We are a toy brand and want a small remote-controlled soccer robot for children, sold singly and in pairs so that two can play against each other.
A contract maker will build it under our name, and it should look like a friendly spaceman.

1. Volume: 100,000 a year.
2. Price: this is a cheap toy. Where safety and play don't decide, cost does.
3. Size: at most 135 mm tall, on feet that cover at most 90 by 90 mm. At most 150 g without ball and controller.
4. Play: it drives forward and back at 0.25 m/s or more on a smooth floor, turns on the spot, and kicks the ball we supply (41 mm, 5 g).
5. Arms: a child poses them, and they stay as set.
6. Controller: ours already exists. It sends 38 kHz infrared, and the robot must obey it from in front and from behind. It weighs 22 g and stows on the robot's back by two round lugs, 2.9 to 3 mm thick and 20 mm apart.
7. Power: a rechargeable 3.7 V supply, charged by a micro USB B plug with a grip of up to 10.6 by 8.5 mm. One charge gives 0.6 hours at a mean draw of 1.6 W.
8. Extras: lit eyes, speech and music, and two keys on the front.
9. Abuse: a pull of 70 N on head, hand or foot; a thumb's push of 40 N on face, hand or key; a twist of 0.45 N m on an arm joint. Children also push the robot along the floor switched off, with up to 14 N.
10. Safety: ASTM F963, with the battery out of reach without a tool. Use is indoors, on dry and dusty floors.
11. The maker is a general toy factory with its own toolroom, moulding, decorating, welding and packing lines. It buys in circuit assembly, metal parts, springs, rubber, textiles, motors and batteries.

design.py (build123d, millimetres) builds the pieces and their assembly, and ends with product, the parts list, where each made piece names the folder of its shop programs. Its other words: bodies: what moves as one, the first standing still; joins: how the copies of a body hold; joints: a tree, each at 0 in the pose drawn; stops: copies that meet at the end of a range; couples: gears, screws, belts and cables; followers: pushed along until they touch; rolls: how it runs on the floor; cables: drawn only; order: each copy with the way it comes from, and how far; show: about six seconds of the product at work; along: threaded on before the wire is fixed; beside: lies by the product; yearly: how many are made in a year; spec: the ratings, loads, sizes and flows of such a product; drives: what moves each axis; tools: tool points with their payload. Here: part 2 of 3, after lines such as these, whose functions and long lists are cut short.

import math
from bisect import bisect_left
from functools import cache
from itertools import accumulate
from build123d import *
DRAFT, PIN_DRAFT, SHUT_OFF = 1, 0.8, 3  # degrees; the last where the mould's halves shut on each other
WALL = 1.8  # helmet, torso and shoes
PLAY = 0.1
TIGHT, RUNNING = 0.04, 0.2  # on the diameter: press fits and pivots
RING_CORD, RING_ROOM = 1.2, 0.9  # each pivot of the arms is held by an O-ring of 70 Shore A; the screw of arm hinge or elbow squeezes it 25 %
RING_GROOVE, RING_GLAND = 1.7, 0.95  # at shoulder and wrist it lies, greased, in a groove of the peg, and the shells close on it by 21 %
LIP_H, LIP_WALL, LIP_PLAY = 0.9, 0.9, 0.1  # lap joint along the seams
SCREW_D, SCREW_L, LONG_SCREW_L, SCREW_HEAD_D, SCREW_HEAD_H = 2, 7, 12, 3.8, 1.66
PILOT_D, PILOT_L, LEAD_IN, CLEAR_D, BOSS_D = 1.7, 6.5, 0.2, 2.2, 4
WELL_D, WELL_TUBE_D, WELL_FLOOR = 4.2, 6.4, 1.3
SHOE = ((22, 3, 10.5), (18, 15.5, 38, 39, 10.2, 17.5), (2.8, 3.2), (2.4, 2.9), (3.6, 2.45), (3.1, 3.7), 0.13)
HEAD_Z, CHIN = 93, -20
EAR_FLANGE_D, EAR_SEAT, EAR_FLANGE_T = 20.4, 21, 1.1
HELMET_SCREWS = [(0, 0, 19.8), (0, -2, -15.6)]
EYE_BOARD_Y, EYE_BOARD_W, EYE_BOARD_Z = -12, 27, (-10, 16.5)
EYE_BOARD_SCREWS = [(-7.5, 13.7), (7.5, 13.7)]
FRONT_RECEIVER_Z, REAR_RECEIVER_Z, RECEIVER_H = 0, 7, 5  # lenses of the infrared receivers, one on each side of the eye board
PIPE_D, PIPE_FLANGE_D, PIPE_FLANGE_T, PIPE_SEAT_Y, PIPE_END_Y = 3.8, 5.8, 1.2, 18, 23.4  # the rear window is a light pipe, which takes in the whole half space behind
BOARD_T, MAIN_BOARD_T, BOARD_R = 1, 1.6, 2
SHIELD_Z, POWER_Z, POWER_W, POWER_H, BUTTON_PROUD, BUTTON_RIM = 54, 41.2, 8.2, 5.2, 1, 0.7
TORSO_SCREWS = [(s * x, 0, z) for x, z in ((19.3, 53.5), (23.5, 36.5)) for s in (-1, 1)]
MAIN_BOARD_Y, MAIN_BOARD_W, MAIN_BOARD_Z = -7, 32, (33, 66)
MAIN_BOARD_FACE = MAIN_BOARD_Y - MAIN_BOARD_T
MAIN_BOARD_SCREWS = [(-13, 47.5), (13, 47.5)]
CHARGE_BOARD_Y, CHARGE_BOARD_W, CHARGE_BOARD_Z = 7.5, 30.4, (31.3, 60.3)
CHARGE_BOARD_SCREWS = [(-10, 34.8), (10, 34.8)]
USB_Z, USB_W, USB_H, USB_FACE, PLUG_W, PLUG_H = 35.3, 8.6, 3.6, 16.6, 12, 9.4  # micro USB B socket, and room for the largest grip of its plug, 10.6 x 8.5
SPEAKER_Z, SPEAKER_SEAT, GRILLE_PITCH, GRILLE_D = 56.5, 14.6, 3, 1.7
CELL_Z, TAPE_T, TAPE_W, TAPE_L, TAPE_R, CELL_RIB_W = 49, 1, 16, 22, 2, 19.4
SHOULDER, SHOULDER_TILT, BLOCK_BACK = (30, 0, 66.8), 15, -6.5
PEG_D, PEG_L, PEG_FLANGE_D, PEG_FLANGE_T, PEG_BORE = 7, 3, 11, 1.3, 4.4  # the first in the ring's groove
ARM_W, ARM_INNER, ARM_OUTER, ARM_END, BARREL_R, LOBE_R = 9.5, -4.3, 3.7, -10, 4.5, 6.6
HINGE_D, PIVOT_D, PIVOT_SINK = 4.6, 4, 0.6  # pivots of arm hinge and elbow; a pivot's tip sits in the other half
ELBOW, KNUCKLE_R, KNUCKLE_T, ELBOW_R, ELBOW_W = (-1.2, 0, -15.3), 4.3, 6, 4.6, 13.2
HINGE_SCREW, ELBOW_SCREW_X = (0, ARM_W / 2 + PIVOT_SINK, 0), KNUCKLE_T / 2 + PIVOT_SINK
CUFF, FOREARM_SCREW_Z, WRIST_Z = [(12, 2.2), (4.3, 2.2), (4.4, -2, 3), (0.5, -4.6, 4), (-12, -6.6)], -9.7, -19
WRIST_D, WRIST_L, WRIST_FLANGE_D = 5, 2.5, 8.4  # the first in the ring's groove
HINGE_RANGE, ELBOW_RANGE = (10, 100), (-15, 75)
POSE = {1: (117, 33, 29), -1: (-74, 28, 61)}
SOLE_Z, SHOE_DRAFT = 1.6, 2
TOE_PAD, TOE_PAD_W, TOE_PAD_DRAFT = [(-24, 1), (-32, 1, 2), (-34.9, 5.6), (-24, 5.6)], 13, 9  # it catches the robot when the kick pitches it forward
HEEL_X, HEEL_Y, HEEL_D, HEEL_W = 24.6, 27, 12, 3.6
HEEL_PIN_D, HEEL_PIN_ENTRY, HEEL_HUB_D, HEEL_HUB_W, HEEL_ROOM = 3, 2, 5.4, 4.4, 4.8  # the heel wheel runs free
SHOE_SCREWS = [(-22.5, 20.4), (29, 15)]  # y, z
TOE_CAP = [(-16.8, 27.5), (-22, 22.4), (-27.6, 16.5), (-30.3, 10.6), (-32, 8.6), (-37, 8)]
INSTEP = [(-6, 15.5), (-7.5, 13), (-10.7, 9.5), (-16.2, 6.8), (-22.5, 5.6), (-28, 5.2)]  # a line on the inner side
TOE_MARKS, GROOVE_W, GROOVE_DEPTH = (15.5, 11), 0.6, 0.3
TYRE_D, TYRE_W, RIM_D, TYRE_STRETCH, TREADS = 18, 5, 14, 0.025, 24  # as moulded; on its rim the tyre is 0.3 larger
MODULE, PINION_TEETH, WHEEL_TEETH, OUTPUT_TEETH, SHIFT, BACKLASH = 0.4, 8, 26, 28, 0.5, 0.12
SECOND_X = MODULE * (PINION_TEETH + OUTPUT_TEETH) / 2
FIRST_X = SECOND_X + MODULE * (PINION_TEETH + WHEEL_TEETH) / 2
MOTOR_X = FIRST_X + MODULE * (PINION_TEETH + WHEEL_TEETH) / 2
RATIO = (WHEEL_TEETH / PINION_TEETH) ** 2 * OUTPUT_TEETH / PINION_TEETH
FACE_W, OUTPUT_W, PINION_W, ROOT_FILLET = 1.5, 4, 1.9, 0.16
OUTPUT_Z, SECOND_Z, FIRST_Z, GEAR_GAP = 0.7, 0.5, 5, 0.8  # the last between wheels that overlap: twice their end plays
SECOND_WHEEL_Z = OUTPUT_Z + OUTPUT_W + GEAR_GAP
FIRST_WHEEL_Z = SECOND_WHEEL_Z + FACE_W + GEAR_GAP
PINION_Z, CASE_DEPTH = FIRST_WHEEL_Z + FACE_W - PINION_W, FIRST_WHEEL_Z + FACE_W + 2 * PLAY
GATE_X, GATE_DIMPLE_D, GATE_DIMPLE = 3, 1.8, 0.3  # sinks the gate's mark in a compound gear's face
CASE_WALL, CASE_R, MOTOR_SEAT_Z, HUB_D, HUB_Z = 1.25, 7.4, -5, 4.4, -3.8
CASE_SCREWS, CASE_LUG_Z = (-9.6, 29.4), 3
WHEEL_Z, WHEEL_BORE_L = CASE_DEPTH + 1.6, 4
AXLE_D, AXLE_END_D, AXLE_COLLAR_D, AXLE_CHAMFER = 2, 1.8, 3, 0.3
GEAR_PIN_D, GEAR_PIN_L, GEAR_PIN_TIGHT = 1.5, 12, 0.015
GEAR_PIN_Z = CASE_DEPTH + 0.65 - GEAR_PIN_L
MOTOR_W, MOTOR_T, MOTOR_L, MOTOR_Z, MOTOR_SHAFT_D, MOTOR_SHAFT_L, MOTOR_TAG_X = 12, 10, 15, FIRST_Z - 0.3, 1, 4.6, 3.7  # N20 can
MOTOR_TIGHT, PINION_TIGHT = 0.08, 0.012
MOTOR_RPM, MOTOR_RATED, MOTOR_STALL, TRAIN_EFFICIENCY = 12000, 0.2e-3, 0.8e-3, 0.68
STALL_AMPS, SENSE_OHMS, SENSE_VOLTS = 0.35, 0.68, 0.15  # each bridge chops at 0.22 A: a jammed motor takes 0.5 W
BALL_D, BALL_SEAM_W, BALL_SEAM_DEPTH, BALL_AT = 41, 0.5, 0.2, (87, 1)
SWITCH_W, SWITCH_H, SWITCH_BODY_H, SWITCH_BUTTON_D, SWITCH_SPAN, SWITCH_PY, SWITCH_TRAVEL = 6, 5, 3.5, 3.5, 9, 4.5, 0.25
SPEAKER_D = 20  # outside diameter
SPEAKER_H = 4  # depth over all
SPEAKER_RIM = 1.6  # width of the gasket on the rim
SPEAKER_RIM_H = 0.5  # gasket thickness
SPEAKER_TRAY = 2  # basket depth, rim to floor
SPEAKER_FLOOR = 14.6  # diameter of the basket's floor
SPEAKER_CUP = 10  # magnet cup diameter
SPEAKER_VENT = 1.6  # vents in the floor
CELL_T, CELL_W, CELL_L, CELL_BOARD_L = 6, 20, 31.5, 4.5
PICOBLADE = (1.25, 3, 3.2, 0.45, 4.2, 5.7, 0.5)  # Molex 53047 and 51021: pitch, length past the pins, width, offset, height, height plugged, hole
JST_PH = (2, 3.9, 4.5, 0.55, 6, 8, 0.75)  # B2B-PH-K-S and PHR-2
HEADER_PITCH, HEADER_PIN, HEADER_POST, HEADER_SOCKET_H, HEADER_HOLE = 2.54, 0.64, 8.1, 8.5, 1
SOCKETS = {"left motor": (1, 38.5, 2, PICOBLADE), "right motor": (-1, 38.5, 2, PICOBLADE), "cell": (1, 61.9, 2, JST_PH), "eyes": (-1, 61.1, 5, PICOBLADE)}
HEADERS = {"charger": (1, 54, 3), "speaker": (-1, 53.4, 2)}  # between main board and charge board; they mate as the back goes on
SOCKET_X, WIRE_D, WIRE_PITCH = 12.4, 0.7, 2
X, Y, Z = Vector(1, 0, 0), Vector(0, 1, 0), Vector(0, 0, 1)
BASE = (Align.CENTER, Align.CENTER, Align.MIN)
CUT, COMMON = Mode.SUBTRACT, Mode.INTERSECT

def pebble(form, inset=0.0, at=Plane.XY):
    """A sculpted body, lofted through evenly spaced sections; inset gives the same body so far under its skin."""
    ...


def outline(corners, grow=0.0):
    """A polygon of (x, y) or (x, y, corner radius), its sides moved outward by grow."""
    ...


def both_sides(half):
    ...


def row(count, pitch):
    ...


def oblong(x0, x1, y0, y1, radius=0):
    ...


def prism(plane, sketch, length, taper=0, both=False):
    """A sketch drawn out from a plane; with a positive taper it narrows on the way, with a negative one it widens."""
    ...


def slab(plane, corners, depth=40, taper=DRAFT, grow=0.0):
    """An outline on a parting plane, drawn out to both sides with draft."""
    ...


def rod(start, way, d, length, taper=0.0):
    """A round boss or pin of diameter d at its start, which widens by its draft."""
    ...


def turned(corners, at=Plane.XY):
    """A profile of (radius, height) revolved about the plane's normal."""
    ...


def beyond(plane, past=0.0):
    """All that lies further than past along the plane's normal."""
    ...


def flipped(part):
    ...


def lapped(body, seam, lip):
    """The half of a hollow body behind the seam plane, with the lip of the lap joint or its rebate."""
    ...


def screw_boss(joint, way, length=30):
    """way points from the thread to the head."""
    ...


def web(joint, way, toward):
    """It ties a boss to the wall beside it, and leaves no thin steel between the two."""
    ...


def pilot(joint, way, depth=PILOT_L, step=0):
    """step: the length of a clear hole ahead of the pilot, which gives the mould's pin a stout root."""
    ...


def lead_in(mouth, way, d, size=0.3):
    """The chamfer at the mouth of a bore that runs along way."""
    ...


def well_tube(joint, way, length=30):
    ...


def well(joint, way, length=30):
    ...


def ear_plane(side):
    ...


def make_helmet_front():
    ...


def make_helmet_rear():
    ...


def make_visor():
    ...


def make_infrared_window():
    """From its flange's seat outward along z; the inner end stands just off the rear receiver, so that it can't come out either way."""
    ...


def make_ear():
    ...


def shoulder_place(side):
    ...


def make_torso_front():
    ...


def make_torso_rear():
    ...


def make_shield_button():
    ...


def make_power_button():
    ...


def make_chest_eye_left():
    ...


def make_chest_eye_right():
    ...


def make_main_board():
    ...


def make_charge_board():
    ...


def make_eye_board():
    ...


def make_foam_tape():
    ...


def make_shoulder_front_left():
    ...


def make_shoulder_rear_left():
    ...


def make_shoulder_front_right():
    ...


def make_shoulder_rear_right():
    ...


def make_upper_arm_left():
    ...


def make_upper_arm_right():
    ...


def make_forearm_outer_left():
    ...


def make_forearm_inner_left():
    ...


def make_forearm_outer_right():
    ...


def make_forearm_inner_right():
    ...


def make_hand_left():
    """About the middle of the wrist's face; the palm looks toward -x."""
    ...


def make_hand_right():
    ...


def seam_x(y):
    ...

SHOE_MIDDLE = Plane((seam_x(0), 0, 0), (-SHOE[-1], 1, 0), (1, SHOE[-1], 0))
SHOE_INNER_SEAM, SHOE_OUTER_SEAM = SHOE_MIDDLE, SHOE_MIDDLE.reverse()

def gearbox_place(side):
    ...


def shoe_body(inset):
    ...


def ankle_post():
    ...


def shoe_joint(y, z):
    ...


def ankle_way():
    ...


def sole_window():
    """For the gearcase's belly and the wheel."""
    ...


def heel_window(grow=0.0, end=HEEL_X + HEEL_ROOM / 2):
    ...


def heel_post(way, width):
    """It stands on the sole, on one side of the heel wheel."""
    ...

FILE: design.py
def side_line(points):
    """A strip of a groove's width along a curve through (y, z), drawn across the shoe."""
    middle = Edge.make_spline([Vector(p) for p in points])
    rims = [[middle @ (k / 8) + (middle % (k / 8)).cross(Z) * shift for k in range(9)] for shift in (-GROOVE_W / 2, GROOVE_W / 2)]
    with BuildSketch() as strip:
        with BuildLine():
            for rim in rims:
                Spline(*rim)
            for end in (0, -1):
                Line(rims[0][end], rims[1][end])
        make_face()
    return prism(Plane.YZ, strip.sketch, 45)


def shoe_half(seam, lip):
    with BuildSketch() as toe_cap:
        with BuildLine():
            for shift in (-GROOVE_W / 2, GROOVE_W / 2):
                Spline(*[(y + shift * 0.8, z - shift * 0.8) for y, z in TOE_CAP[:4]], *[(y + shift * 0.4, z - shift) for y, z in TOE_CAP[4:]])
            for (y, z), (dy, dz) in ((TOE_CAP[0], (0.8, 0.8)), (TOE_CAP[-1], (0.4, 1))):
                Line((y - GROOVE_W / 2 * dy, z + GROOVE_W / 2 * dz), (y + GROOVE_W / 2 * dy, z - GROOVE_W / 2 * dz))
        make_face()
    with BuildPart() as outside:
        add(ankle_post())
        add(slab(SHOE_MIDDLE, TOE_PAD, TOE_PAD_W / 2, TOE_PAD_DRAFT))
        add(beyond(seam), mode=CUT)
        add(shoe_body(0.6), mode=CUT)
    with BuildPart() as half:
        add(lapped(shoe_body, seam, lip))
        marks = [prism(Plane.YZ.offset(seam_x(-34)), outline(oblong(-40, -32.5, z - GROOVE_W / 2, z + GROOVE_W / 2)), 12, both=True) for z in TOE_MARKS]
        for groove in (prism(Plane.YZ, toe_cap.sketch, 45), *marks):  # they stop short of the lap joint
            add(groove - pebble(SHOE, GROOVE_DEPTH) - beyond(seam, -0.3 if lip else -LIP_H - 1), mode=CUT)
        add(outside.part)
        add(ankle_way(), mode=CUT)  # for the wires
        add(sole_window(), mode=CUT)
    return half.part


def hub_socket(x, z, way):
    """A post of the shoe that takes a hub of the gearcase; way points along the axle, away from the case."""
    bore = rod((x, 0, z - way), Z * way, HUB_D + PLAY + 0.05, 15, -PIN_DRAFT) + lead_in((x, 0, z), Z * way, HUB_D + PLAY)
    return gearbox_place(1) * rod((x, 0, z), Z * way, HUB_D + 2.2, 20, PIN_DRAFT), gearbox_place(1) * bore & shoe_body(WALL + 0.2)


@cache
def make_shoe_inner_left():
    post, socket = hub_socket(0, -CASE_WALL, -1)
    with BuildPart() as half:
        add(shoe_half(SHOE_INNER_SEAM, lip=False))
        add(side_line(INSTEP) - pebble(SHOE, GROOVE_DEPTH) - beyond(SHOE_INNER_SEAM, -LIP_H - 1), mode=CUT)
        add(post & shoe_body(WALL - 0.4))
        add(socket, mode=CUT)
        add(gearbox_place(1) * rod((MOTOR_X, 0, MOTOR_Z - MOTOR_L - 0.6), -Z, 2.6, 5, 3) & shoe_body(WALL - 0.4))  # backs the motor
        saddle = prism(Plane((MOTOR_X, 0, -CASE_WALL - 0.45), X, -Z), outline(oblong(-0.6, 0.6, MOTOR_W / 2 + CASE_WALL + PLAY / 2, 14)), 18, -PIN_DRAFT)
        add(gearbox_place(1) * saddle & shoe_body(WALL - 0.4))  # under the motor's seat: the gearcase's third point
        sole = slab(SHOE_MIDDLE, oblong(-50, 50, SOLE_Z, SOLE_Z + WALL), 25, SHOE_DRAFT)
        add(heel_window(-0.2, HEEL_X - HEEL_ROOM / 2 - PLAY) & sole)  # a tongue that shuts the window beside the heel wheel
        add(heel_post(-1, HEEL_PIN_D + 0.3))
        tip = HEEL_ROOM + HEEL_PIN_ENTRY
        add(turned([(0, -0.5), (HEEL_PIN_D / 2 + 0.07, -0.5), (HEEL_PIN_D / 2, tip - 0.5), (HEEL_PIN_D / 2 - 0.3, tip), (0, tip)],
                   Plane((HEEL_X - HEEL_ROOM / 2, HEEL_Y, HEEL_D / 2), Y, X)))  # the heel wheel's pin
        for y, z in SHOE_SCREWS:
            add(well_tube(shoe_joint(y, z), -X) & shoe_body(WALL - 0.4))
            add(well(shoe_joint(y, z), -X), mode=CUT)
    return half.part


@cache
def make_shoe_outer_left():
    post, socket = hub_socket(FIRST_X, CASE_DEPTH + CASE_WALL + 0.25, 1)
    with BuildPart() as half:
        add(shoe_half(SHOE_OUTER_SEAM, lip=True))
        add(heel_window(), mode=CUT)
        add(heel_post(1, HEEL_HUB_D))
        mouth = (HEEL_X + HEEL_ROOM / 2, HEEL_Y, HEEL_D / 2)
        add([rod(mouth, X, HEEL_PIN_D + RUNNING, HEEL_PIN_ENTRY + 0.3, -PIN_DRAFT), lead_in(mouth, X, HEEL_PIN_D + RUNNING)], mode=CUT)
        add(post & shoe_body(WALL - 0.4))
        add(socket, mode=CUT)
        toe, up = shoe_joint(*SHOE_SCREWS[0]), Z.rotate(Axis.X, 25)
        notch = prism(Plane(toe, up, X), outline(oblong(0, 6, -WELL_TUBE_D / 2, WELL_TUBE_D / 2)), 2, both=True) & beyond(SHOE_OUTER_SEAM)
        add([notch, rod(toe, -X, WELL_TUBE_D + RUNNING, 2, DRAFT)], mode=CUT)  # the lip makes way for the screw's tube
        add(web(toe, -X, up) & shoe_body(WALL - 0.4))
        for y, z in SHOE_SCREWS:
            add(screw_boss(shoe_joint(y, z), -X) & shoe_body(WALL - 0.4))
            add(pilot(shoe_joint(y, z), -X, PILOT_L + 0.5), mode=CUT)
    return half.part


def make_heel_wheel():
    """Hard and crowned, so that it slips sideways when the robot spins."""
    r, bore, hub = HEEL_D / 2, HEEL_PIN_D / 2 + 0.18, HEEL_HUB_D / 2
    half = [(bore + 0.04, HEEL_HUB_W / 2), (hub, HEEL_HUB_W / 2), (hub + 0.05, 0.6), (r - 1.5, 0.6), (r - 1.45, HEEL_W / 2), (r - 0.15, HEEL_W / 2, 0.6)]
    with BuildPart() as wheel:
        add(turned([(bore, 0), *half, (r, 0), *[(x, -z, *corner) for x, z, *corner in half[::-1]]]))
    return wheel.part


def make_shoe_inner_right():
    return flipped(make_shoe_inner_left())


def make_shoe_outer_right():
    return flipped(make_shoe_outer_left())


# ---------------------------------------------------------------- wheel drive, greased but for the tyre
def gear_outline(teeth, shift):
    """Involute teeth of 20 degrees, one of them on +x; the pinions' tips are cut back to keep a land. Under the base circle the flanks flare into the root."""
    pitch, alpha = MODULE * teeth / 2, math.radians(20)
    base, root, tip = pitch * math.cos(alpha), pitch + MODULE * (shift - 1.25), pitch + MODULE * (shift + (0.8 if shift > 0 else 1))
    thick = MODULE * (math.pi / 2 + 2 * shift * math.tan(alpha)) - BACKLASH / 2

    def flank(r, k, side, flare=0.0):
        roll = math.acos(min(base / r, 1))
        a = k * math.tau / teeth + side * (thick / 2 / pitch + math.tan(alpha) - alpha - math.tan(roll) + roll + flare / r)
        return r * math.cos(a), r * math.sin(a)

    flare = ROOT_FILLET / (2 if shift > 0 else 1)
    with BuildSketch() as sketch:
        with BuildLine():
            for k in range(teeth):
                for side in (-1, 1):
                    ThreePointArc(flank(base, k, side), flank((base + tip) / 2, k, side), flank(tip, k, side))
                    ThreePointArc(flank(root, k, side, flare), flank((root + base) / 2, k, side, flare / 5), flank(base, k, side))
                Line(flank(tip, k, -1), flank(tip, k, 1))
                Line(flank(root, k, 1, flare), flank(root, k + 1, -1, flare))
        make_face()
    return sketch.sketch


def make_motor_pinion():
    with BuildPart() as pinion:
        add(prism(Plane.XY, gear_outline(PINION_TEETH, SHIFT), PINION_W))
        add(rod((0, 0, 0), Z, MOTOR_SHAFT_D - PINION_TIGHT, PINION_W), mode=CUT)
        add(rod((0, 0, 0), Z, MOTOR_SHAFT_D + 0.15, LEAD_IN, -22), mode=CUT)
    return pinion.part


def compound_gear(pinion_w):
    top = pinion_w + FACE_W
    with BuildPart() as gear:
        add(prism(Plane.XY, gear_outline(PINION_TEETH, SHIFT), pinion_w))
        add(prism(Plane.XY.offset(pinion_w), gear_outline(WHEEL_TEETH, -SHIFT), FACE_W))
        add(rod((0, 0, 0), Z, GEAR_PIN_D + 0.08, top), mode=CUT)
        add(lead_in((0, 0, 0), Z, GEAR_PIN_D + 0.08, 0.15), mode=CUT)
        add(rod((GATE_X, 0, top), -Z, GATE_DIMPLE_D, GATE_DIMPLE, -20), mode=CUT)
    return gear.part


def make_compound_gear():
    return compound_gear(FIRST_WHEEL_Z - FIRST_Z)


def make_long_compound_gear():
    return compound_gear(SECOND_WHEEL_Z - SECOND_Z)


def make_output_gear():
    length = CASE_DEPTH - OUTPUT_Z - 2 * PLAY
    with BuildPart() as gear:
        add(prism(Plane.XY, gear_outline(OUTPUT_TEETH, -SHIFT), OUTPUT_W))
        add(turned([(2.15, FACE_W, 0.3), (3.6, FACE_W, 0.3), (3.65, OUTPUT_W + 0.1), (2.1, OUTPUT_W + 0.1)]), mode=CUT)  # cored between hub and rim
        add(rod((0, 0, length), -Z, 3.2, length - 1, 0.6))  # the sleeve limits the axle's end play
        add(rod((0, 0, 0), Z, AXLE_D - TIGHT, length), mode=CUT)
        add(lead_in((0, 0, 0), Z, AXLE_D - TIGHT, 0.25), mode=CUT)
    return gear.part


def axle_profile():
    """In the gearcase's heights. The gear is pressed down to the collar; the inner end is flush with the case's hub, and stands on the anvil when the wheel is pressed on."""
    r, end, collar, c, top = AXLE_D / 2, AXLE_END_D / 2, AXLE_COLLAR_D / 2, AXLE_CHAMFER, WHEEL_Z + WHEEL_BORE_L
    return [(0, HUB_Z), (r - c, HUB_Z), (r, HUB_Z + c), (r, PLAY), (collar, PLAY), (collar, OUTPUT_Z), (r, OUTPUT_Z), (r, WHEEL_Z - c), (end, WHEEL_Z), (end, top - c), (end - c, top), (0, top)]


def make_axle():
    # finely knurled under gear and wheel; the wheel's end is stepped down, so that its crests, 1.88 across, pass clear through the lid's bore; drawn plain
    with BuildPart() as axle:
        add(turned(axle_profile()))
    return axle.part


def rim_line(r):
    """The wheel's rim, with the bead that keeps the tyre on."""
    return [(r, 0), (r, TYRE_W / 2 - 0.9), (r + 0.3, TYRE_W / 2), (r, TYRE_W / 2 + 0.9), (r, TYRE_W)]


def make_wheel_hub():
    r, hub, bore = RIM_D / 2, HUB_D / 2, AXLE_END_D / 2 - 0.015
    with BuildPart() as wheel:
        add(turned([(bore, 0.3), (bore + 0.3, 0), (hub, 0), (hub + 0.05, 1.9), (r - 1.25, 1.9), (r - 1.2, 0), *rim_line(r),
                    (r - 1.2, TYRE_W), (r - 1.25, TYRE_W - 1.9), (hub + 0.05, TYRE_W - 1.9), (hub, TYRE_W), (0, TYRE_W), (0, WHEEL_BORE_L), (bore, WHEEL_BORE_L)]))  # the bore's floor stops it on the axle
    return wheel.part


def make_tyre():
    with BuildPart() as tyre:
        add(turned([*rim_line(RIM_D * (1 - TYRE_STRETCH) / 2), (TYRE_D / 2, TYRE_W, 0.7), (TYRE_D / 2, 0, 0.7)]))
        for z in (0, TYRE_W):  # tread: notches in both shoulders, a running band between them
            with Locations((0, 0, z)):
                with PolarLocations(TYRE_D / 2, TREADS):
                    Box(0.8, 0.8, TYRE_W - 1.4, mode=CUT)
    return tyre.part


def case_outline(inset=0.0):
    end = MOTOR_X + MOTOR_T / 2 + CASE_WALL
    with BuildSketch() as sketch:
        Circle(CASE_R - inset)
        add(outline([(0, inset - CASE_R), (end - inset, inset - CASE_R, 3 - inset), (end - inset, CASE_R - inset, 3 - inset), (0, CASE_R - inset)]))
    return sketch.sketch


def case_plate():
    with BuildSketch() as sketch:
        add(case_outline())
        with Locations((sum(CASE_SCREWS) / 2, 0)):
            SlotCenterToCenter(CASE_SCREWS[1] - CASE_SCREWS[0], BOSS_D + 0.6)
    return sketch.sketch


def can_outline(grow=0.0):
    with BuildSketch() as sketch:
        Circle(MOTOR_W / 2 + grow)
        Rectangle(MOTOR_T + 2 * grow, 20, mode=COMMON)
    return sketch.sketch


def motor_seat(grow, top, bottom, taper):
    return prism(Plane((MOTOR_X, 0, top), X, -Z), can_outline(grow), top - bottom, taper)


def make_gearcase():
    with BuildPart() as case:
        add(prism(Plane.XY.offset(CASE_LUG_Z), case_plate(), -CASE_WALL))
        add(prism(Plane.XY.offset(CASE_LUG_Z), case_outline(), CASE_DEPTH - CASE_LUG_Z, PIN_DRAFT))
        add(prism(Plane.XY.offset(CASE_LUG_Z - CASE_WALL), case_outline(), -CASE_LUG_Z, PIN_DRAFT))
        add(prism(Plane.XY, case_outline(CASE_WALL), CASE_DEPTH, -PIN_DRAFT), mode=CUT)
        add(motor_seat(1.2, -0.5, MOTOR_SEAT_Z, PIN_DRAFT))
        with BuildSketch():  # the ledge that the motor's face bears on
            add(case_outline(0.5))
            with Locations((MOTOR_X - MOTOR_T / 2 - 1 + 20, 0)):
                Rectangle(40, 40, mode=COMMON)
        extrude(amount=MOTOR_Z + 1.1)
        add(rod((FIRST_X, 0, MOTOR_Z), Z, 5, 3), mode=CUT)
        add(rod((FIRST_X, 0, FIRST_Z - 0.15), -Z, 3.4, FIRST_Z, PIN_DRAFT))
        add(rod((SECOND_X, 0, SECOND_Z - 0.15), -Z, 3, 1))
        add([rod((x, 0, z), Z, HUB_D - 0.1, -z - 0.5, DRAFT) for x, z in ((0, HUB_Z), (SECOND_X, GEAR_PIN_Z - 1), (FIRST_X, GEAR_PIN_Z - 1))])
        add(prism(Plane((MOTOR_X, 0, MOTOR_Z), X, -Z), can_outline(-MOTOR_TIGHT / 2), 2.3), mode=CUT)
        add(motor_seat(-0.1, MOTOR_Z - 1.6, MOTOR_Z - 2.3, -14), mode=CUT)  # lead-in
        add(motor_seat(0.1, MOTOR_Z - 2.3, MOTOR_SEAT_Z - 1, -PIN_DRAFT), mode=CUT)
        add(rod((MOTOR_X, 0, 0), Z, 4.6, CASE_DEPTH), mode=CUT)
        add(rod((0, 0, HUB_Z), Z, AXLE_D + PLAY, 6), mode=CUT)
        add(rod((0, 0, -2.4), -Z, AXLE_D + 0.3, 2, DRAFT), mode=CUT)
        add(lead_in((0, 0, 0), -Z, AXLE_D + PLAY, 0.15), mode=CUT)
        for x, z in ((SECOND_X, SECOND_Z), (FIRST_X, FIRST_Z)):  # the pins stop on a shoulder; the mould's pin runs on through it, and is held at both ends
            add([rod((x, 0, GEAR_PIN_Z), Z, GEAR_PIN_D - GEAR_PIN_TIGHT, 8), rod((x, 0, GEAR_PIN_Z - 1), Z, 1, 2), lead_in((x, 0, z - 0.15), -Z, GEAR_PIN_D, 0.2)], mode=CUT)
        add([rod((x, 0, CASE_LUG_Z), -Z, CLEAR_D, CASE_WALL) for x in CASE_SCREWS], mode=CUT)
    return case.part


def make_gearcase_lid():
    """About the axle, on the face that meets the case."""
    with BuildPart() as lid:
        add(prism(Plane.XY, case_plate(), CASE_WALL))
        add([rod((x, 0, CASE_LUG_Z - CASE_DEPTH), Z, BOSS_D, CASE_DEPTH - CASE_LUG_Z + 0.5, PIN_DRAFT) for x in CASE_SCREWS])
        add(rod((FIRST_X, 0, CASE_WALL + 2), -Z, HUB_D - 0.1, 2.5, DRAFT))
        add(rod((0, 0, 0.5), Z, HUB_D, WHEEL_Z - CASE_DEPTH - 0.7))
        reach = CASE_DEPTH - SECOND_WHEEL_Z - FACE_W - 2 * PLAY  # half a boss, clear of the first gear, limits the second gear's end play
        add(rod((SECOND_X, 0, 0), -Z, 3.6, reach, -PIN_DRAFT) & prism(Plane.XY, outline(oblong(0, SECOND_X, -3, 3)), -3, PIN_DRAFT))
        add(rod((SECOND_X, 0, 0), -Z, GEAR_PIN_D + PLAY, reach, PIN_DRAFT), mode=CUT)
        add([pilot((x, 0, CASE_LUG_Z - CASE_DEPTH), -Z) for x in CASE_SCREWS], mode=CUT)
        add([rod((0, 0, 0), Z, AXLE_D + PLAY, 3), lead_in((0, 0, 0), Z, AXLE_D + PLAY, 0.2), lead_in((FIRST_X, 0, 0), Z, GEAR_PIN_D + PLAY, 0.2)], mode=CUT)
        add(lead_in((SECOND_X, 0, -reach), Z, GEAR_PIN_D + PLAY, 0.3), mode=CUT)
        add([rod((x, 0, 0), Z, GEAR_PIN_D + PLAY, GEAR_PIN_Z + GEAR_PIN_L + 0.15 - CASE_DEPTH) for x in (SECOND_X, FIRST_X)], mode=CUT)  # their shoulders keep the pins in
        add([rod((x, 0, 0), Z, 1, 3.5) for x in (SECOND_X, FIRST_X)], mode=CUT)
        add(rod((MOTOR_X, 0, 0), Z, 5.6, 0.25), mode=CUT)  # clears the pinion through the motor's end play
        add(rod((FIRST_X, 0, 0), Z, 8.6, 0.25) - rod((FIRST_X, 0, 0), Z, 3.4, 1), mode=CUT)  # clears the first gear's gate mark
    return lid.part


# ---------------------------------------------------------------- ball
def ball_seams():
    """The ends of the seams between its 32 panels, a six-sided one on +z."""
    golden = (1 + math.sqrt(5)) / 2
    tips = [Vector(*(v[k:] + v[:k])).normalized() for v in ((0, a, b * golden) for a in (-1, 1) for b in (-1, 1)) for k in range(3)]
    near = lambda a: [b for b in tips if 0.4 < a.dot(b) < 0.5]
    face = [tips[0], second := near(tips[0])[0], next(c for c in near(tips[0]) if c in near(second))]
    upright = Plane((0, 0, 0), (face[0] - (face[1] + face[2]) / 2), face[0] + face[1] + face[2])
    corner = lambda a, b: upright.to_local_coords(a * 2 + b).normalized()
    seams = [(corner(a, b), corner(b, a)) for i, a in enumerate(tips) for b in tips[:i] if b in near(a)]
    return seams + [(corner(a, b), corner(a, c)) for a in tips for i, b in enumerate(near(a)) for c in near(a)[:i] if c in near(b)]


def make_ball():
    # the bought ball is a hollow shell; drawn solid
    r, grooves = BALL_D / 2, []
    for a, b in ball_seams():
        across = a.cross(b).normalized()
        section = Face(Wire.make_polygon([a * (r - BALL_SEAM_DEPTH), *(a * (r + 0.1) + across * BALL_SEAM_W * k for k in (0.75, -0.75))]))
        grooves.append(Solid.revolve(section, a.get_angle(b) - 3, Axis((0, 0, 0), across)).rotate(Axis((0, 0, 0), across), 1.5))
    with BuildPart() as ball:
        Sphere(r, rotation=(0, 0, 17))
        add(grooves, mode=CUT)
    return ball.part


# ---------------------------------------------------------------- bought parts
def make_screw(length):
    with BuildPart() as screw:
        add(turned([(0, -length), (0.2, -length), (SCREW_D / 2, 1.6 - length), (SCREW_D / 2, 0), (SCREW_HEAD_D / 2, 0), (SCREW_HEAD_D / 2, 0.96), (1.3, SCREW_HEAD_H), (0, SCREW_HEAD_H)]))
        with Locations((0, 0, SCREW_HEAD_H)):
            Box(2, 0.45, 1.8, mode=CUT)
            Box(0.45, 2, 1.8, mode=CUT)
    return screw.part


def make_o_ring(bore):
    with BuildPart() as ring:
        Torus((bore + RING_CORD) / 2, RING_CORD / 2)
    return ring.part


def make_gear_pin():
    with BuildPart() as pin:
        Cylinder(GEAR_PIN_D / 2, GEAR_PIN_L, align=BASE)
        chamfer(pin.edges().filter_by(GeomType.CIRCLE), 0.15)
    return pin.part


def make_motor():
    """N20 can; the shaft points along +z from the front face."""
    with BuildPart() as motor:
        add(prism(Plane.XY, can_outline(), -MOTOR_L))
        add(rod((0, 0, 0), Z, 4, 0.7))
        add(rod((0, 0, -MOTOR_L), -Z, 4, 0.6))
        with Locations((-MOTOR_TAG_X, 0, -MOTOR_L), (MOTOR_TAG_X, 0, -MOTOR_L)):  # solder tags
            Box(0.3, 1.5, 2.6)
        add(rod((0, 0, 1), -Z, MOTOR_SHAFT_D + 0.05, MOTOR_L), mode=CUT)
    return motor.part


def make_motor_shaft():
    # its end is knurled to 1.08 and bites into the pinion; drawn plain
    with BuildPart() as shaft:
        add(rod((0, 0, MOTOR_SHAFT_L), -Z, MOTOR_SHAFT_D, MOTOR_SHAFT_L + MOTOR_L - 1.05))
    return shaft.part


def make_switch_body():
    side = SWITCH_W / 2
    leg = [(side - 0.3, 1), (side - 0.3, 1.3), (side + 0.7, 1.3), (side + 0.7, 0.3), (SWITCH_SPAN / 2, 0.3), (SWITCH_SPAN / 2, 0), (side + 0.4, 0), (side + 0.4, 1)]
    with BuildPart() as body:
        Box(SWITCH_W, SWITCH_W, SWITCH_BODY_H, align=BASE)
        add(rod((0, 0, SWITCH_BODY_H - 0.8 - SWITCH_TRAVEL), Z, SWITCH_BUTTON_D + 0.2, 2), mode=CUT)
        for s in (-1, 1):
            for y in (-SWITCH_PY / 2, SWITCH_PY / 2):
                add(prism(Plane.XZ.offset(y), outline([(s * x, z) for x, z in leg]), 0.35, both=True))
    return body.part


def make_switch_button():
    with BuildPart() as plunger:
        add(rod((0, 0, SWITCH_H), -Z, SWITCH_BUTTON_D, SWITCH_H - SWITCH_BODY_H + 0.8))
        chamfer(plunger.faces().sort_by(Axis.Z)[-1].edges(), 0.15)
    return plunger.part


def make_speaker_basket():
    a, b, g = SPEAKER_D / 2 - SPEAKER_RIM - 0.8, SPEAKER_FLOOR / 2, -SPEAKER_RIM_H
    with BuildPart() as basket:
        with BuildSketch(Plane.XZ):  # 0.5 mm sheet, pressed to a tray with a flat rim
            with BuildLine():
                Polyline((0, -SPEAKER_TRAY), (b, -SPEAKER_TRAY), (a, g), (SPEAKER_D / 2, g), (SPEAKER_D / 2, g - 0.5), (a + 0.5, g - 0.5), (b + 0.4, -SPEAKER_TRAY - 0.5), (0, -SPEAKER_TRAY - 0.5), close=True)
            make_face()
        revolve(axis=Axis.Z)
        with PolarLocations((SPEAKER_CUP + SPEAKER_FLOOR) / 4, 6):
            Cylinder(SPEAKER_VENT / 2, 100, mode=Mode.SUBTRACT)
        with Locations((0, 0, -SPEAKER_H)):
            Cylinder(SPEAKER_CUP / 2, SPEAKER_H - SPEAKER_TRAY, align=(Align.CENTER, Align.CENTER, Align.MIN))  # the magnet in its cup
        fillet(basket.edges().group_by(Axis.Z)[0], 0.5)
    return basket.part


def make_speaker_cone():
    a, g, c = SPEAKER_D / 2 - SPEAKER_RIM, -SPEAKER_RIM_H, SPEAKER_CUP * 0.36
    roll, low = 0.07 * SPEAKER_D, -SPEAKER_TRAY + 0.6
    with BuildPart() as cone:
        with BuildSketch(Plane.XZ):  # rim, roll, cone and dome: one curve drawn twice, 0.25 mm apart
            with BuildLine():
                for up in (0, 0.25):
                    Line((a - 0.02, g + up), (a - 0.8, g + up))
                    ThreePointArc((a - 0.8, g + up), (a - 0.8 - roll / 2, g + up + 0.1 * roll), (a - 0.8 - roll, g + up))
                    Line((a - 0.8 - roll, g + up), (c, low + up))
                    ThreePointArc((c, low + up), (c / 2, low + up + 0.19 * c), (0, low + up + 0.25 * c))
                Line((a - 0.02, g), (a - 0.02, g + 0.25))
                Line((0, low + 0.25 * c), (0, low + 0.25 * c + 0.25))
            make_face()
        revolve(axis=Axis.Z)
    return cone.part


def make_speaker_gasket():
    with BuildPart() as gasket:
        Cylinder(SPEAKER_D / 2, SPEAKER_RIM_H, align=(Align.CENTER, Align.CENTER, Align.MAX))
        Cylinder(SPEAKER_D / 2 - SPEAKER_RIM, SPEAKER_RIM_H, align=(Align.CENTER, Align.CENTER, Align.MAX), mode=Mode.SUBTRACT)
    return gasket.part


def make_speaker_terminals():
    wide = (SPEAKER_FLOOR - SPEAKER_CUP) / 2 - 0.6
    with BuildPart() as terminals:
        with Locations((0, -(SPEAKER_FLOOR + SPEAKER_CUP) / 4, -SPEAKER_TRAY - 0.5)):
            Box(SPEAKER_CUP * 0.38, wide, 0.6, align=(Align.CENTER, Align.CENTER, Align.MAX))
        with Locations((-SPEAKER_CUP * 0.1, -(SPEAKER_FLOOR + SPEAKER_CUP) / 4, -SPEAKER_TRAY - 1.1), (SPEAKER_CUP * 0.1, -(SPEAKER_FLOOR + SPEAKER_CUP) / 4, -SPEAKER_TRAY - 1.1)):
            Cylinder(min(wide, SPEAKER_CUP * 0.2) * 0.4, 0.2, align=(Align.CENTER, Align.CENTER, Align.MAX))  # solder
    return terminals.part


def make_cell():
    with BuildPart() as cell:
        with Locations((-CELL_BOARD_L / 2, 0, 0)):
            Box(CELL_L - CELL_BOARD_L, CELL_W, CELL_T, align=BASE)
        fillet(cell.edges().filter_by(Axis.X), 0.3 * CELL_T)
        with Locations(((CELL_L - CELL_BOARD_L) / 2, 0, CELL_T / 2)):  # protection board under tape
            Box(CELL_BOARD_L, CELL_W - 3, 3.6)
    return cell.part


def plug_outline(ways, kind, grow=0.0):
    """The key is the rib on one side."""
    pitch, ends, width, offset = kind[:4]
    half, low, high = ((ways - 1) * pitch + ends) / 2 - 0.6, offset - width / 2 + 0.45, offset + width / 2 - 0.45
    return outline(both_sides([(half, low), (half, high - 0.6), (half - 0.6, high - 0.6), (half - 0.6, high)]), grow)


def make_socket(ways, kind):
    """About the middle of its row of pins, on the board's face."""
    pitch, ends, width, offset, height, _, hole = kind
    with BuildPart() as socket:
        with Locations((0, offset, 0)):
            Box((ways - 1) * pitch + ends, width, height, align=BASE)
        add(prism(Plane.XY.offset(1.2), plug_outline(ways, kind), height), mode=CUT)
        add([rod((x, 0, 0), -Z, hole - 0.15, MAIN_BOARD_T + 0.8) for x in row(ways, pitch)])
    return socket.part


def make_header_socket(ways):
    """Each way has a funnel, which catches a pin 0.5 off its middle, and a contact that closes further than the pin is thick."""
    way_in, funnel = Rectangle(HEADER_PIN - TIGHT, HEADER_PIN - TIGHT), Rectangle(1.7, 1.7)
    with BuildPart() as socket:
        Box(ways * HEADER_PITCH, HEADER_PITCH, HEADER_SOCKET_H, align=BASE)
        for x in row(ways, HEADER_PITCH):
            mouth = Plane((x, 0, HEADER_SOCKET_H), X, -Z)
            add([prism(mouth, way_in, HEADER_SOCKET_H - 2), prism(mouth, funnel, 0.7, 40)], mode=CUT)
            add(rod((x, 0, 0), -Z, HEADER_PIN, MAIN_BOARD_T + 1.2))
    return socket.part


def make_header(ways):
    with BuildPart() as header:
        with Locations(*[(x, 0, -BOARD_T - 1.5) for x in row(ways, HEADER_PITCH)]):
            Box(HEADER_PIN, HEADER_PIN, BOARD_T + 1.5 + HEADER_PITCH + HEADER_POST, align=BASE)
        chamfer(header.edges().group_by(Axis.Z)[-1], 0.2)
        Box(ways * HEADER_PITCH, HEADER_PITCH, HEADER_PITCH, align=BASE)
    return header.part


def make_usb_socket():
    """Upright micro USB B socket, on the board's face; its mouth takes a plug of 6.85 x 1.8."""
    mouth = both_sides([(2.7, -0.93), (3.45, -0.2), (3.45, 0.93)])
    with BuildPart() as socket:
        add(prism(Plane.XY, outline(mouth, 0.3), USB_FACE - CHARGE_BOARD_Y - BOARD_T))
        add(prism(Plane.XY.offset(3), outline(mouth), 10), mode=CUT)
        add(prism(Plane.XY, outline(oblong(-2.5, 2.5, 0.05, 0.65)), 7))  # tongue
    return socket.part


def make_plug(ways, kind):
    pitch, ends, width, offset, height, plugged, _ = kind
    with BuildPart() as plug:
        add(prism(Plane.XY.offset(1.3), plug_outline(ways, kind, 0.01), plugged - 1.3))
        chamfer(plug.faces().sort_by(Axis.Z)[0].edges(), 0.15)
        with Locations((0, offset, height)):
            Box((ways - 1) * pitch + ends, width, plugged - height, align=BASE)
    return plug.part


# ---------------------------------------------------------------- places
def facing(point, way):
    return Plane(Vector(point), z_dir=way).location


def arm_places(side):
    """Shoulder block, upper arm, forearm and hand."""
    swing, out, bend = POSE[side]
    block = shoulder_place(side) * Rot(-swing, 0, 0)
    upper = block * Rot(0, -side * out, 0)
    fore = upper * Pos(side * ELBOW[0], *ELBOW[1:]) * Rot(-bend, 0, 0)
    return block, upper, fore, fore * Pos(0, 0, WRIST_Z)


SIDES = (1, -1)
BLOCK_AT, UPPER_AT, FORE_AT, HAND_AT = ({side: arm_places(side)[k] for side in SIDES} for k in range(4))
DRIVE_AT = {side: gearbox_place(side) for side in SIDES}
HEAD_AT = Pos(0, 0, HEAD_Z)
CELL_AT = Plane((0, MAIN_BOARD_Y, CELL_Z), Z, Y).location
SPEAKER_AT = Plane((0, SPEAKER_SEAT, SPEAKER_Z), Z, Y).location
SOCKET_AT = {name: Plane((side * SOCKET_X, MAIN_BOARD_Y, z), Z * side, Y).location for name, (side, z, *_) in (SOCKETS | HEADERS).items()}
HEADER_AT = {name: Plane((side * SOCKET_X, CHARGE_BOARD_Y, z), Z, -Y).location for name, (side, z, _) in HEADERS.items()}
BALL_PLACE = Plane((*BALL_AT, BALL_D / 2), (0.16, 0, 1), (-0.625, -0.78, 0.1)).location

if __name__ == "__main__":
    screw, long_screw, ear = make_screw(SCREW_L), make_screw(LONG_SCREW_L), make_ear()
    gearcase, lid, pinion, output = make_gearcase(), make_gearcase_lid(), make_motor_pinion(), make_output_gear()
    assembly = Compound(children=[
        Location() * make_torso_front(),  # Torso front-1
        Location() * make_torso_rear(),  # Torso rear-1
        Location() * make_shield_button(),  # Shield button-1
        Location() * make_power_button(),  # Power button-1
        Location() * make_chest_eye_left(),  # Chest eye left-1
        Location() * make_chest_eye_right(),  # Chest eye right-1
        Plane((0, MAIN_BOARD_Y, MAIN_BOARD_Z[0]), X, -Y).location * make_main_board(),  # Main board-1
        *[Plane((0, MAIN_BOARD_FACE, z), X, -Y).location * make_switch_body() for z in (SHIELD_Z, POWER_Z)],  # Switch body
        *[Plane((0, MAIN_BOARD_FACE, z), X, -Y).location * make_switch_button() for z in (SHIELD_Z, POWER_Z)],  # Switch button
        Plane((0, CHARGE_BOARD_Y, CHARGE_BOARD_Z[0]), -X, Y).location * make_charge_board(),  # Charge board-1
        Plane((0, CHARGE_BOARD_Y + BOARD_T, USB_Z), -X, Y).location * make_usb_socket(),  # USB socket-1
        CELL_AT * Pos(-CELL_BOARD_L / 2, 0, 0) * make_foam_tape(),  # Foam tape-1
        CELL_AT * Pos(0, 0, TAPE_T) * make_cell(),  # Lithium cell-1
        SPEAKER_AT * make_speaker_basket(),  # Speaker basket-1
        SPEAKER_AT * make_speaker_cone(),  # Speaker cone-1

        SPEAKER_AT * make_speaker_gasket(),  # Speaker gasket-1
        SPEAKER_AT * make_speaker_terminals(),  # Speaker terminals-1
        *[SOCKET_AT[name] * make_socket(2, PICOBLADE) for name in ("left motor", "right motor")],  # Socket
        *[SOCKET_AT[name] * make_plug(2, PICOBLADE) for name in ("left motor", "right motor")],  # Plug
        SOCKET_AT["eyes"] * make_socket(5, PICOBLADE),  # Eye socket-1
        SOCKET_AT["eyes"] * make_plug(5, PICOBLADE),  # Eye plug-1
        SOCKET_AT["cell"] * make_socket(2, JST_PH),  # Cell socket-1
        SOCKET_AT["cell"] * make_plug(2, JST_PH),  # Cell plug-1
        SOCKET_AT["charger"] * make_header_socket(3),  # Charger socket-1
        HEADER_AT["charger"] * make_header(3),  # Charger header-1
        SOCKET_AT["speaker"] * make_header_socket(2),  # Speaker socket-1
        HEADER_AT["speaker"] * make_header(2),  # Speaker header-1
        HEAD_AT * make_helmet_front(),  # Helmet front-1
        HEAD_AT * make_helmet_rear(),  # Helmet rear-1
        HEAD_AT * make_visor(),  # Visor-1
        HEAD_AT * facing((0, PIPE_SEAT_Y, REAR_RECEIVER_Z), Y) * make_infrared_window(),  # Infrared window-1
        *[HEAD_AT * ear_plane(side).offset(EAR_SEAT).location * ear for side in SIDES],  # Ear
        HEAD_AT * Plane((0, EYE_BOARD_Y, EYE_BOARD_Z[0]), X, -Y).location * make_eye_board(),  # Eye board-1
        BLOCK_AT[1] * make_shoulder_front_left(),  # Shoulder front left-1
        BLOCK_AT[1] * make_shoulder_rear_left(),  # Shoulder rear left-1
        UPPER_AT[1] * make_upper_arm_left(),  # Upper arm left-1
        FORE_AT[1] * make_forearm_outer_left(),  # Forearm outer left-1
        FORE_AT[1] * make_forearm_inner_left(),  # Forearm inner left-1
        HAND_AT[1] * make_hand_left(),  # Hand left-1
        BLOCK_AT[-1] * make_shoulder_front_right(),  # Shoulder front right-1
        BLOCK_AT[-1] * make_shoulder_rear_right(),  # Shoulder rear right-1
        UPPER_AT[-1] * make_upper_arm_right(),  # Upper arm right-1
        FORE_AT[-1] * make_forearm_outer_right(),  # Forearm outer right-1
        FORE_AT[-1] * make_forearm_inner_right(),  # Forearm inner right-1
        HAND_AT[-1] * make_hand_right(),  # Hand right-1
        *[BLOCK_AT[side] * facing(X * side * (BLOCK_BACK - PEG_L - PLAY + RING_GROOVE / 2), X) * make_o_ring(PEG_D) for side in SIDES],  # Shoulder ring
        *[BLOCK_AT[side] * facing(-Y * (ARM_W + RING_ROOM) / 2, Y) * make_o_ring(HINGE_D - PLAY) for side in SIDES],  # Hinge ring
        *[FORE_AT[side] * facing(X * side * (KNUCKLE_T + RING_ROOM) / 2, X) * make_o_ring(PIVOT_D) for side in SIDES],  # Elbow ring
        *[HAND_AT[side] * Pos(0, 0, WRIST_L + PLAY - RING_GROOVE / 2) * make_o_ring(WRIST_D) for side in SIDES],  # Wrist ring
        Location() * make_shoe_inner_left(),  # Shoe inner left-1
        Location() * make_shoe_outer_left(),  # Shoe outer left-1
        Location() * make_shoe_inner_right(),  # Shoe inner right-1
        Location() * make_shoe_outer_right(),  # Shoe outer right-1
        *[facing((side * HEEL_X, HEEL_Y, HEEL_D / 2), X) * make_heel_wheel() for side in SIDES],  # Heel wheel
        *[DRIVE_AT[side] * gearcase for side in SIDES],  # Gearcase
        *[DRIVE_AT[side] * Pos(0, 0, CASE_DEPTH) * lid for side in SIDES],  # Gearcase lid
        *[DRIVE_AT[side] * Pos(MOTOR_X, 0, MOTOR_Z) * make_motor() for side in SIDES],  # Motor
        *[DRIVE_AT[side] * Pos(MOTOR_X, 0, MOTOR_Z) * make_motor_shaft() for side in SIDES],  # Motor shaft
        *[DRIVE_AT[side] * Location((MOTOR_X, 0, PINION_Z), 180 / PINION_TEETH) * pinion for side in SIDES],  # Motor pinion
        *[DRIVE_AT[side] * Pos(x, 0, GEAR_PIN_Z) * make_gear_pin() for side in SIDES for x in (FIRST_X, SECOND_X)],  # Gear pin
        *[DRIVE_AT[side] * Pos(FIRST_X, 0, FIRST_Z) * make_compound_gear() for side in SIDES],  # Compound gear
        *[DRIVE_AT[side] * Location((SECOND_X, 0, SECOND_Z), 90) * make_long_compound_gear() for side in SIDES],  # Long compound gear
        *[DRIVE_AT[side] * Location((0, 0, OUTPUT_Z), 180 / OUTPUT_TEETH) * output for side in SIDES],  # Output gear
        *[DRIVE_AT[side] * make_axle() for side in SIDES],  # Axle
        *[DRIVE_AT[side] * Pos(0, 0, WHEEL_Z) * make_wheel_hub() for side in SIDES],  # Wheel hub
        *[DRIVE_AT[side] * Pos(0, 0, WHEEL_Z) * make_tyre() for side in SIDES],  # Tyre
        *[facing(Vector(joint) + Y * WELL_FLOOR, Y) * long_screw for joint in TORSO_SCREWS],  # Torso screw
        *[HEAD_AT * facing(Vector(joint) + Y * WELL_FLOOR, Y) * long_screw for joint in HELMET_SCREWS],  # Helmet screw
        *[facing((x, MAIN_BOARD_Y, z), Y) * long_screw for x, z in MAIN_BOARD_SCREWS],  # Main board screw
        *[facing((x, CHARGE_BOARD_Y, z), -Y) * screw for x, z in CHARGE_BOARD_SCREWS],  # Board screw
        *[HEAD_AT * facing((x, EYE_BOARD_Y, z), Y) * screw for x, z in EYE_BOARD_SCREWS],  # Board screw
        *[BLOCK_AT[side] * facing(Vector(HINGE_SCREW) + Y * WELL_FLOOR, Y) * long_screw for side in SIDES],  # Shoulder screw
        *[FORE_AT[side] * facing((-side * (x + WELL_FLOOR), 0, z), -X * side) * screw for side in SIDES for x, z in ((ELBOW_SCREW_X, 0), (0, FOREARM_SCREW_Z))],  # Forearm screw
        *[facing((side * (seam_x(y) - WELL_FLOOR), y, z), -X * side) * screw for side in SIDES for y, z in SHOE_SCREWS],  # Shoe screw
        *[DRIVE_AT[side] * facing((x, 0, CASE_LUG_Z - CASE_WALL), -Z) * screw for side in SIDES for x in CASE_SCREWS],  # Gearcase screw
        BALL_PLACE * make_ball(),  # Ball-1
    ])


# ---------------------------------------------------------------- product
def at(place, point=(0, 0, 0)):
    return [round(v, 3) for v in (place * Pos(*point)).position]


def along(place, way):
    return [round(v, 5) for v in (place * Pos(*way)).position - place.position]


def made(name, material, finish):
    return {name: {"folder": name.lower().replace(" ", "_"), "material": material, "finish": finish}}


BLUE, WHITE, SMOKE, NATURAL = "#22b8f5 plastic", "white plastic", "#0c0c10 plastic", "#f1ead2 plastic"
MOTOR = "brushed DC motor N20, 10 x 12 x 15, 3.7 V, 12000 rpm, with knurled shaft and 100 nF suppression capacitor"
SWITCH = "tactile switch 6 x 6 x 5, surface mount, 3.5 N"
SPEAKER = "small loudspeaker 20 x 4, 8 ohm, 0.5 W"
HANDS = {1: ("left", 1), -1: ("right", 2)}
pieces = {}
for name in ("Torso front", "Torso rear", "Helmet front", "Helmet rear"):
    pieces |= made(name, "ABS", BLUE)
for name in ("Shield button", "Power button", "Ear", "Wheel hub"):
    pieces |= made(name, "ABS", WHITE)
for hand, _ in HANDS.values():
    for name in ("Upper arm", "Forearm outer", "Forearm inner"):
        pieces |= made(f"{name} {hand}", "ABS", BLUE)
    for name in ("Shoulder front", "Shoulder rear", "Hand", "Shoe inner", "Shoe outer"):
        pieces |= made(f"{name} {hand}", "ABS", WHITE)
    pieces |= made(f"Chest eye {hand}", "PC", SMOKE)
for name in ("Gearcase", "Gearcase lid", "Motor pinion"):
    pieces |= made(name, "acetal (POM)", WHITE)
for name in ("Compound gear", "Long compound gear", "Output gear"):
    pieces |= made(name, "PA6", NATURAL)
for name in ("Main board", "Charge board", "Eye board"):
    pieces |= made(name, "FR4", "green")
pieces |= made("Heel wheel", "acetal (POM)", "black plastic")
pieces |= made("Visor", "PC", SMOKE) | made("Infrared window", "PC", SMOKE) | made("Tyre", "TPE", "black rubber") | made("Axle", "cold-heading steel C10C", "nickel") | made("Foam tape", "foam", "grey foam")
pieces |= {f"{name} screw": {"bought": "TAPPING 2x7"} for name in ("Board", "Forearm", "Shoe", "Gearcase")}
pieces |= {f"{name} screw": {"bought": "TAPPING 2x12"} for name in ("Torso", "Helmet", "Main board", "Shoulder")}
pieces |= {
    "Elbow ring": {"bought": "ORING 4x1.2"},
    "Wrist ring": {"bought": "ORING 5x1.2"},
    "Shoulder ring": {"bought": "ORING 7x1.2"},
    "Hinge ring": {"bought": "ORING 4.5x1.2"},
    "Gear pin": {"bought": "ISO2338 1.5x12"},
    "Motor": {"bought": MOTOR, "material": "steel", "finish": "zinc steel", "grams": 5},
    "Motor shaft": {"bought": MOTOR, "material": "steel", "finish": "steel", "grams": 0.1},
    "Switch body": {"bought": SWITCH, "material": "pa6", "finish": "black plastic", "grams": 0.25},
    "Switch button": {"bought": SWITCH, "material": "pom", "finish": "grey plastic", "grams": 0.034},
    "Speaker basket": {"bought": SPEAKER, "material": "zinc steel", "finish": "zinc steel", "grams": 2.4},
    "Speaker cone": {"bought": SPEAKER, "material": "paper or polyester film", "finish": "black", "grams": 0.08, "flexible": True},
    "Speaker gasket": {"bought": SPEAKER, "material": "grey board", "finish": "grey", "grams": 0.04},
    "Speaker terminals": {"bought": SPEAKER, "material": "epoxy board with solder pads", "finish": "green", "grams": 0.01},
    "USB socket": {"bought": "micro USB B socket, upright, 5 V 1.8 A", "material": "steel", "finish": "nickel", "grams": 0.4},
    "Socket": {"bought": "connector socket 1.25 mm, 2 ways, 1 A, Molex 53047-0210", "material": "pa6", "finish": NATURAL, "grams": 0.06},
    "Plug": {"bought": "connector plug 1.25 mm, 2 ways, 1 A, Molex 51021-0200", "material": "pa6", "finish": NATURAL, "grams": 0.04},
    "Eye socket": {"bought": "connector socket 1.25 mm, 5 ways, 1 A, Molex 53047-0510", "material": "pa6", "finish": NATURAL, "grams": 0.12},
    "Eye plug": {"bought": "connector plug 1.25 mm, 5 ways, 1 A, Molex 51021-0500", "material": "pa6", "finish": NATURAL, "grams": 0.09},
    "Cell socket": {"bought": "connector socket 2 mm, 2 ways, 2 A, JST B2B-PH-K-S", "material": "pa6", "finish": NATURAL, "grams": 0.12},
    "Cell plug": {"bought": "connector plug 2 mm, 2 ways, 2 A, JST PHR-2", "material": "pa6", "finish": NATURAL, "grams": 0.08},
    "Charger socket": {"bought": "board-to-board connector socket 2.54 mm, 1 x 3 ways, 8.5 high, 3 A", "material": "pa6", "finish": "black plastic", "grams": 0.25},
    "Charger header": {"bought": "board-to-board connector pin header 2.54 mm, 1 x 3 ways, posts 8.1 long, 3 A", "material": "brass", "finish": "black plastic", "grams": 0.2},
    "Speaker socket": {"bought": "board-to-board connector socket 2.54 mm, 1 x 2 ways, 8.5 high, 3 A", "material": "pa6", "finish": "black plastic", "grams": 0.17},
    "Speaker header": {"bought": "board-to-board connector pin header 2.54 mm, 1 x 2 ways, posts 8.1 long, 3 A", "material": "brass", "finish": "black plastic", "grams": 0.13},
    "Ball": {"bought": "hollow toy football 41 mm", "material": "ABS", "finish": WHITE, "grams": 5, "prop": True},
    "Lithium cell": {"bought": "lithium polymer pouch cell 602030, 3.7 V, 0.3 Ah, 5C, two leads; its protection board cuts off by voltage, current and its own thermistor", "material": "foil pouch, lithium polymer", "finish": "silver foil", "grams": 7.9},
}

bodies, joints, stops, couples, drives, order = {"torso": ["Torso front-1"]}, [], [], [], [], []
joins = [["Foam tape-1", "Main board-1", "glue"], ["Foam tape-1", "Lithium cell-1", "glue"], ["Speaker gasket-1", "Torso rear-1", "glue"], ["USB socket-1", "Charge board-1", "solder"]]
sockets = ["Socket-1", "Socket-2", "Eye socket-1", "Cell socket-1", "Charger socket-1", "Speaker socket-1"]
plugs, headers = ["Plug-1", "Plug-2", "Eye plug-1", "Cell plug-1"], ["Charger header-1", "Speaker header-1"]
joins += [[part, "Main board-1", "solder"] for part in ("Switch body-1", "Switch body-2", *sockets)] + [[plug, socket, "press"] for plug, socket in zip(plugs + headers, sockets)]
joins += [[header, "Charge board-1", "solder"] for header in headers] + [["Infrared window-1", "Helmet rear-1", "press"]]
for side, (hand, n) in HANDS.items():
    drive, (swing, out, bend) = DRIVE_AT[side], POSE[side]
    pair = (2 * n - 1, 2 * n)
    first, second = f"Compound gear-{n}", f"Long compound gear-{n}"
    bodies |= {
        f"{hand} wheel": [f"Axle-{n}", f"Output gear-{n}", f"Wheel hub-{n}", f"Tyre-{n}"], f"{hand} heel wheel": [f"Heel wheel-{n}"],
        f"{hand} second gear": [second], f"{hand} first gear": [first], f"{hand} rotor": [f"Motor shaft-{n}", f"Motor pinion-{n}"],
        f"{hand} shoulder": [f"Shoulder front {hand}-1", f"Shoulder rear {hand}-1", f"Shoulder screw-{n}", f"Shoulder ring-{n}", f"Hinge ring-{n}"],
        f"{hand} upper arm": [f"Upper arm {hand}-1"],
        f"{hand} forearm": [f"Forearm outer {hand}-1", f"Forearm inner {hand}-1", f"Elbow ring-{n}", *(f"Forearm screw-{k}" for k in pair)],
        f"{hand} hand": [f"Hand {hand}-1", f"Wrist ring-{n}"],
    }
    joins += [[f"Output gear-{n}", f"Axle-{n}", "press"], [f"Wheel hub-{n}", f"Axle-{n}", "press"], [f"Tyre-{n}", f"Wheel hub-{n}", "press"],
              [f"Motor pinion-{n}", f"Motor shaft-{n}", "press"], [f"Motor-{n}", f"Gearcase-{n}", "press"], *([f"Gear pin-{k}", f"Gearcase-{n}", "press"] for k in pair)]
    joints += [{"name": f"{hand} {name}", "type": "hinge", "on": "torso", "moves": f"{hand} {name}", "at": at(drive, (x, 0, SECOND_WHEEL_Z)), "axis": [1, 0, 0]}
               for name, x in (("wheel", 0), ("second gear", SECOND_X), ("first gear", FIRST_X), ("rotor", MOTOR_X))]
    joints.append({"name": f"{hand} heel wheel", "type": "hinge", "on": "torso", "moves": f"{hand} heel wheel", "at": [side * HEEL_X, HEEL_Y, HEEL_D / 2], "axis": [1, 0, 0]})
    couples += [
        {"follows": f"{hand} second gear", "drive": f"{hand} wheel", "ratio": -OUTPUT_TEETH / PINION_TEETH, "between": [second, f"Output gear-{n}"]},
        {"follows": f"{hand} first gear", "drive": f"{hand} second gear", "ratio": -WHEEL_TEETH / PINION_TEETH, "between": [first, second]},
        {"follows": f"{hand} rotor", "drive": f"{hand} first gear", "ratio": -WHEEL_TEETH / PINION_TEETH, "between": [f"Motor pinion-{n}", first]},
    ]
    drives.append({"joint": f"{hand} wheel", "by": [f"Motor-{n}", f"Motor shaft-{n}"], "rated": round(MOTOR_RATED * RATIO * TRAIN_EFFICIENCY, 4),
                   "peak": round(MOTOR_STALL * SENSE_VOLTS / SENSE_OHMS / STALL_AMPS * RATIO * TRAIN_EFFICIENCY, 4), "speed": round(MOTOR_RPM * 6 / RATIO), "brake": False})
    joints += [
        {"name": f"{hand} shoulder swing", "type": "hinge", "on": "torso", "moves": f"{hand} shoulder", "at": at(BLOCK_AT[side]), "axis": along(BLOCK_AT[side], -X),
         "after": {f"{hand} arm hinge": 40}, "holds_by": [f"Shoulder ring-{n}", "Torso front-1"]},
        {"name": f"{hand} arm hinge", "type": "hinge", "on": f"{hand} shoulder", "moves": f"{hand} upper arm", "at": at(UPPER_AT[side]), "axis": along(UPPER_AT[side], -Y * side),
         "range": [end - out for end in HINGE_RANGE], "holds_by": [f"Hinge ring-{n}", f"Upper arm {hand}-1"]},
        {"name": f"{hand} elbow", "type": "hinge", "on": f"{hand} upper arm", "moves": f"{hand} forearm", "at": at(FORE_AT[side]), "axis": along(FORE_AT[side], -X),
         "range": [end - bend for end in ELBOW_RANGE], "after": {f"{hand} shoulder swing": 45 - swing}, "holds_by": [f"Elbow ring-{n}", f"Upper arm {hand}-1"]},
        {"name": f"{hand} wrist", "type": "hinge", "on": f"{hand} forearm", "moves": f"{hand} hand", "at": at(HAND_AT[side]), "axis": along(HAND_AT[side], Z),
         "holds_by": [f"Wrist ring-{n}", f"Forearm outer {hand}-1"]},
    ]
    stops += [{"joint": f"{hand} arm hinge", "at": end - out, "between": [f"Upper arm {hand}-1", f"Shoulder front {hand}-1"]} for end in HINGE_RANGE]
    stops += [{"joint": f"{hand} elbow", "at": end - bend, "between": [f"Forearm outer {hand}-1", f"Upper arm {hand}-1"]} for end in ELBOW_RANGE]
    outward, inward, elbow_in = [side, 0, 0], [-side, 0, 0], along(FORE_AT[side], -X * side)
    order += [
        {"group": f"{hand} motor", "steps": [{"put": [f"Motor-{n}", f"Motor shaft-{n}"]}, {"put": [f"Motor pinion-{n}"], "from": outward, "travel": 5}]},
        {"group": f"{hand} axle", "steps": [{"put": [f"Axle-{n}"]}, {"put": [f"Output gear-{n}"], "from": outward, "travel": 16}]},
        {"group": f"{hand} wheel", "steps": [{"put": [f"Wheel hub-{n}"]}, {"put": [f"Tyre-{n}"], "from": outward, "travel": 7}]},
        {"group": f"{hand} gearbox", "steps": [
            {"put": [f"Gearcase-{n}"]}, {"put": [f"Gear pin-{k}" for k in pair], "from": outward, "travel": 14}, {"put": [f"@{hand} motor"], "from": inward, "travel": 18},
            {"put": [f"@{hand} axle"], "from": outward, "travel": 15}, {"put": [second], "from": outward, "travel": 16}, {"put": [first], "from": outward, "travel": 12},
            {"put": [f"Gearcase lid-{n}"], "from": outward, "travel": 18}, {"put": [f"Gearcase screw-{k}" for k in pair], "from": inward, "travel": 8},
            {"put": [f"@{hand} wheel"], "from": outward, "travel": 7}]},
        {"group": f"{hand} shoe", "steps": [
            {"put": [f"Shoe inner {hand}-1"]}, {"put": [f"@{hand} gearbox"], "from": outward, "travel": 25}, {"put": [f"Heel wheel-{n}"], "from": outward, "travel": 10},
            {"put": [f"Shoe outer {hand}-1"], "from": outward, "travel": 25}, {"put": [f"Shoe screw-{k}" for k in pair], "from": inward, "travel": 25}]},
        {"group": f"{hand} hand", "steps": [{"put": [f"Hand {hand}-1"]}, {"put": [f"Wrist ring-{n}"], "in_place": "opened"}]},  # stretched over the flange
        {"group": f"{hand} shoulder", "steps": [{"put": [f"Shoulder front {hand}-1"]}, {"put": [f"Hinge ring-{n}"], "from": along(BLOCK_AT[side], Y), "travel": 12}]},
        {"group": f"{hand} arm", "steps": [
            {"put": [f"Forearm outer {hand}-1"]}, {"put": [f"Elbow ring-{n}"], "from": elbow_in, "travel": 8}, {"put": [f"@{hand} hand"], "from": elbow_in, "travel": 12},
            {"put": [f"Upper arm {hand}-1"], "from": elbow_in, "travel": 12},
            {"put": [f"Forearm inner {hand}-1"], "from": elbow_in, "travel": 12}, {"put": [f"Forearm screw-{k}" for k in pair], "from": elbow_in, "travel": 14},
            {"put": [f"@{hand} shoulder"], "from": along(BLOCK_AT[side], -Y), "travel": 14}, {"put": [f"Shoulder rear {hand}-1"], "from": along(BLOCK_AT[side], Y), "travel": 12},
            {"put": [f"Shoulder screw-{n}"], "from": along(BLOCK_AT[side], Y), "travel": 18}, {"put": [f"Shoulder ring-{n}"], "in_place": "opened"}]},  # stretched over the flange
    ]
followers = []
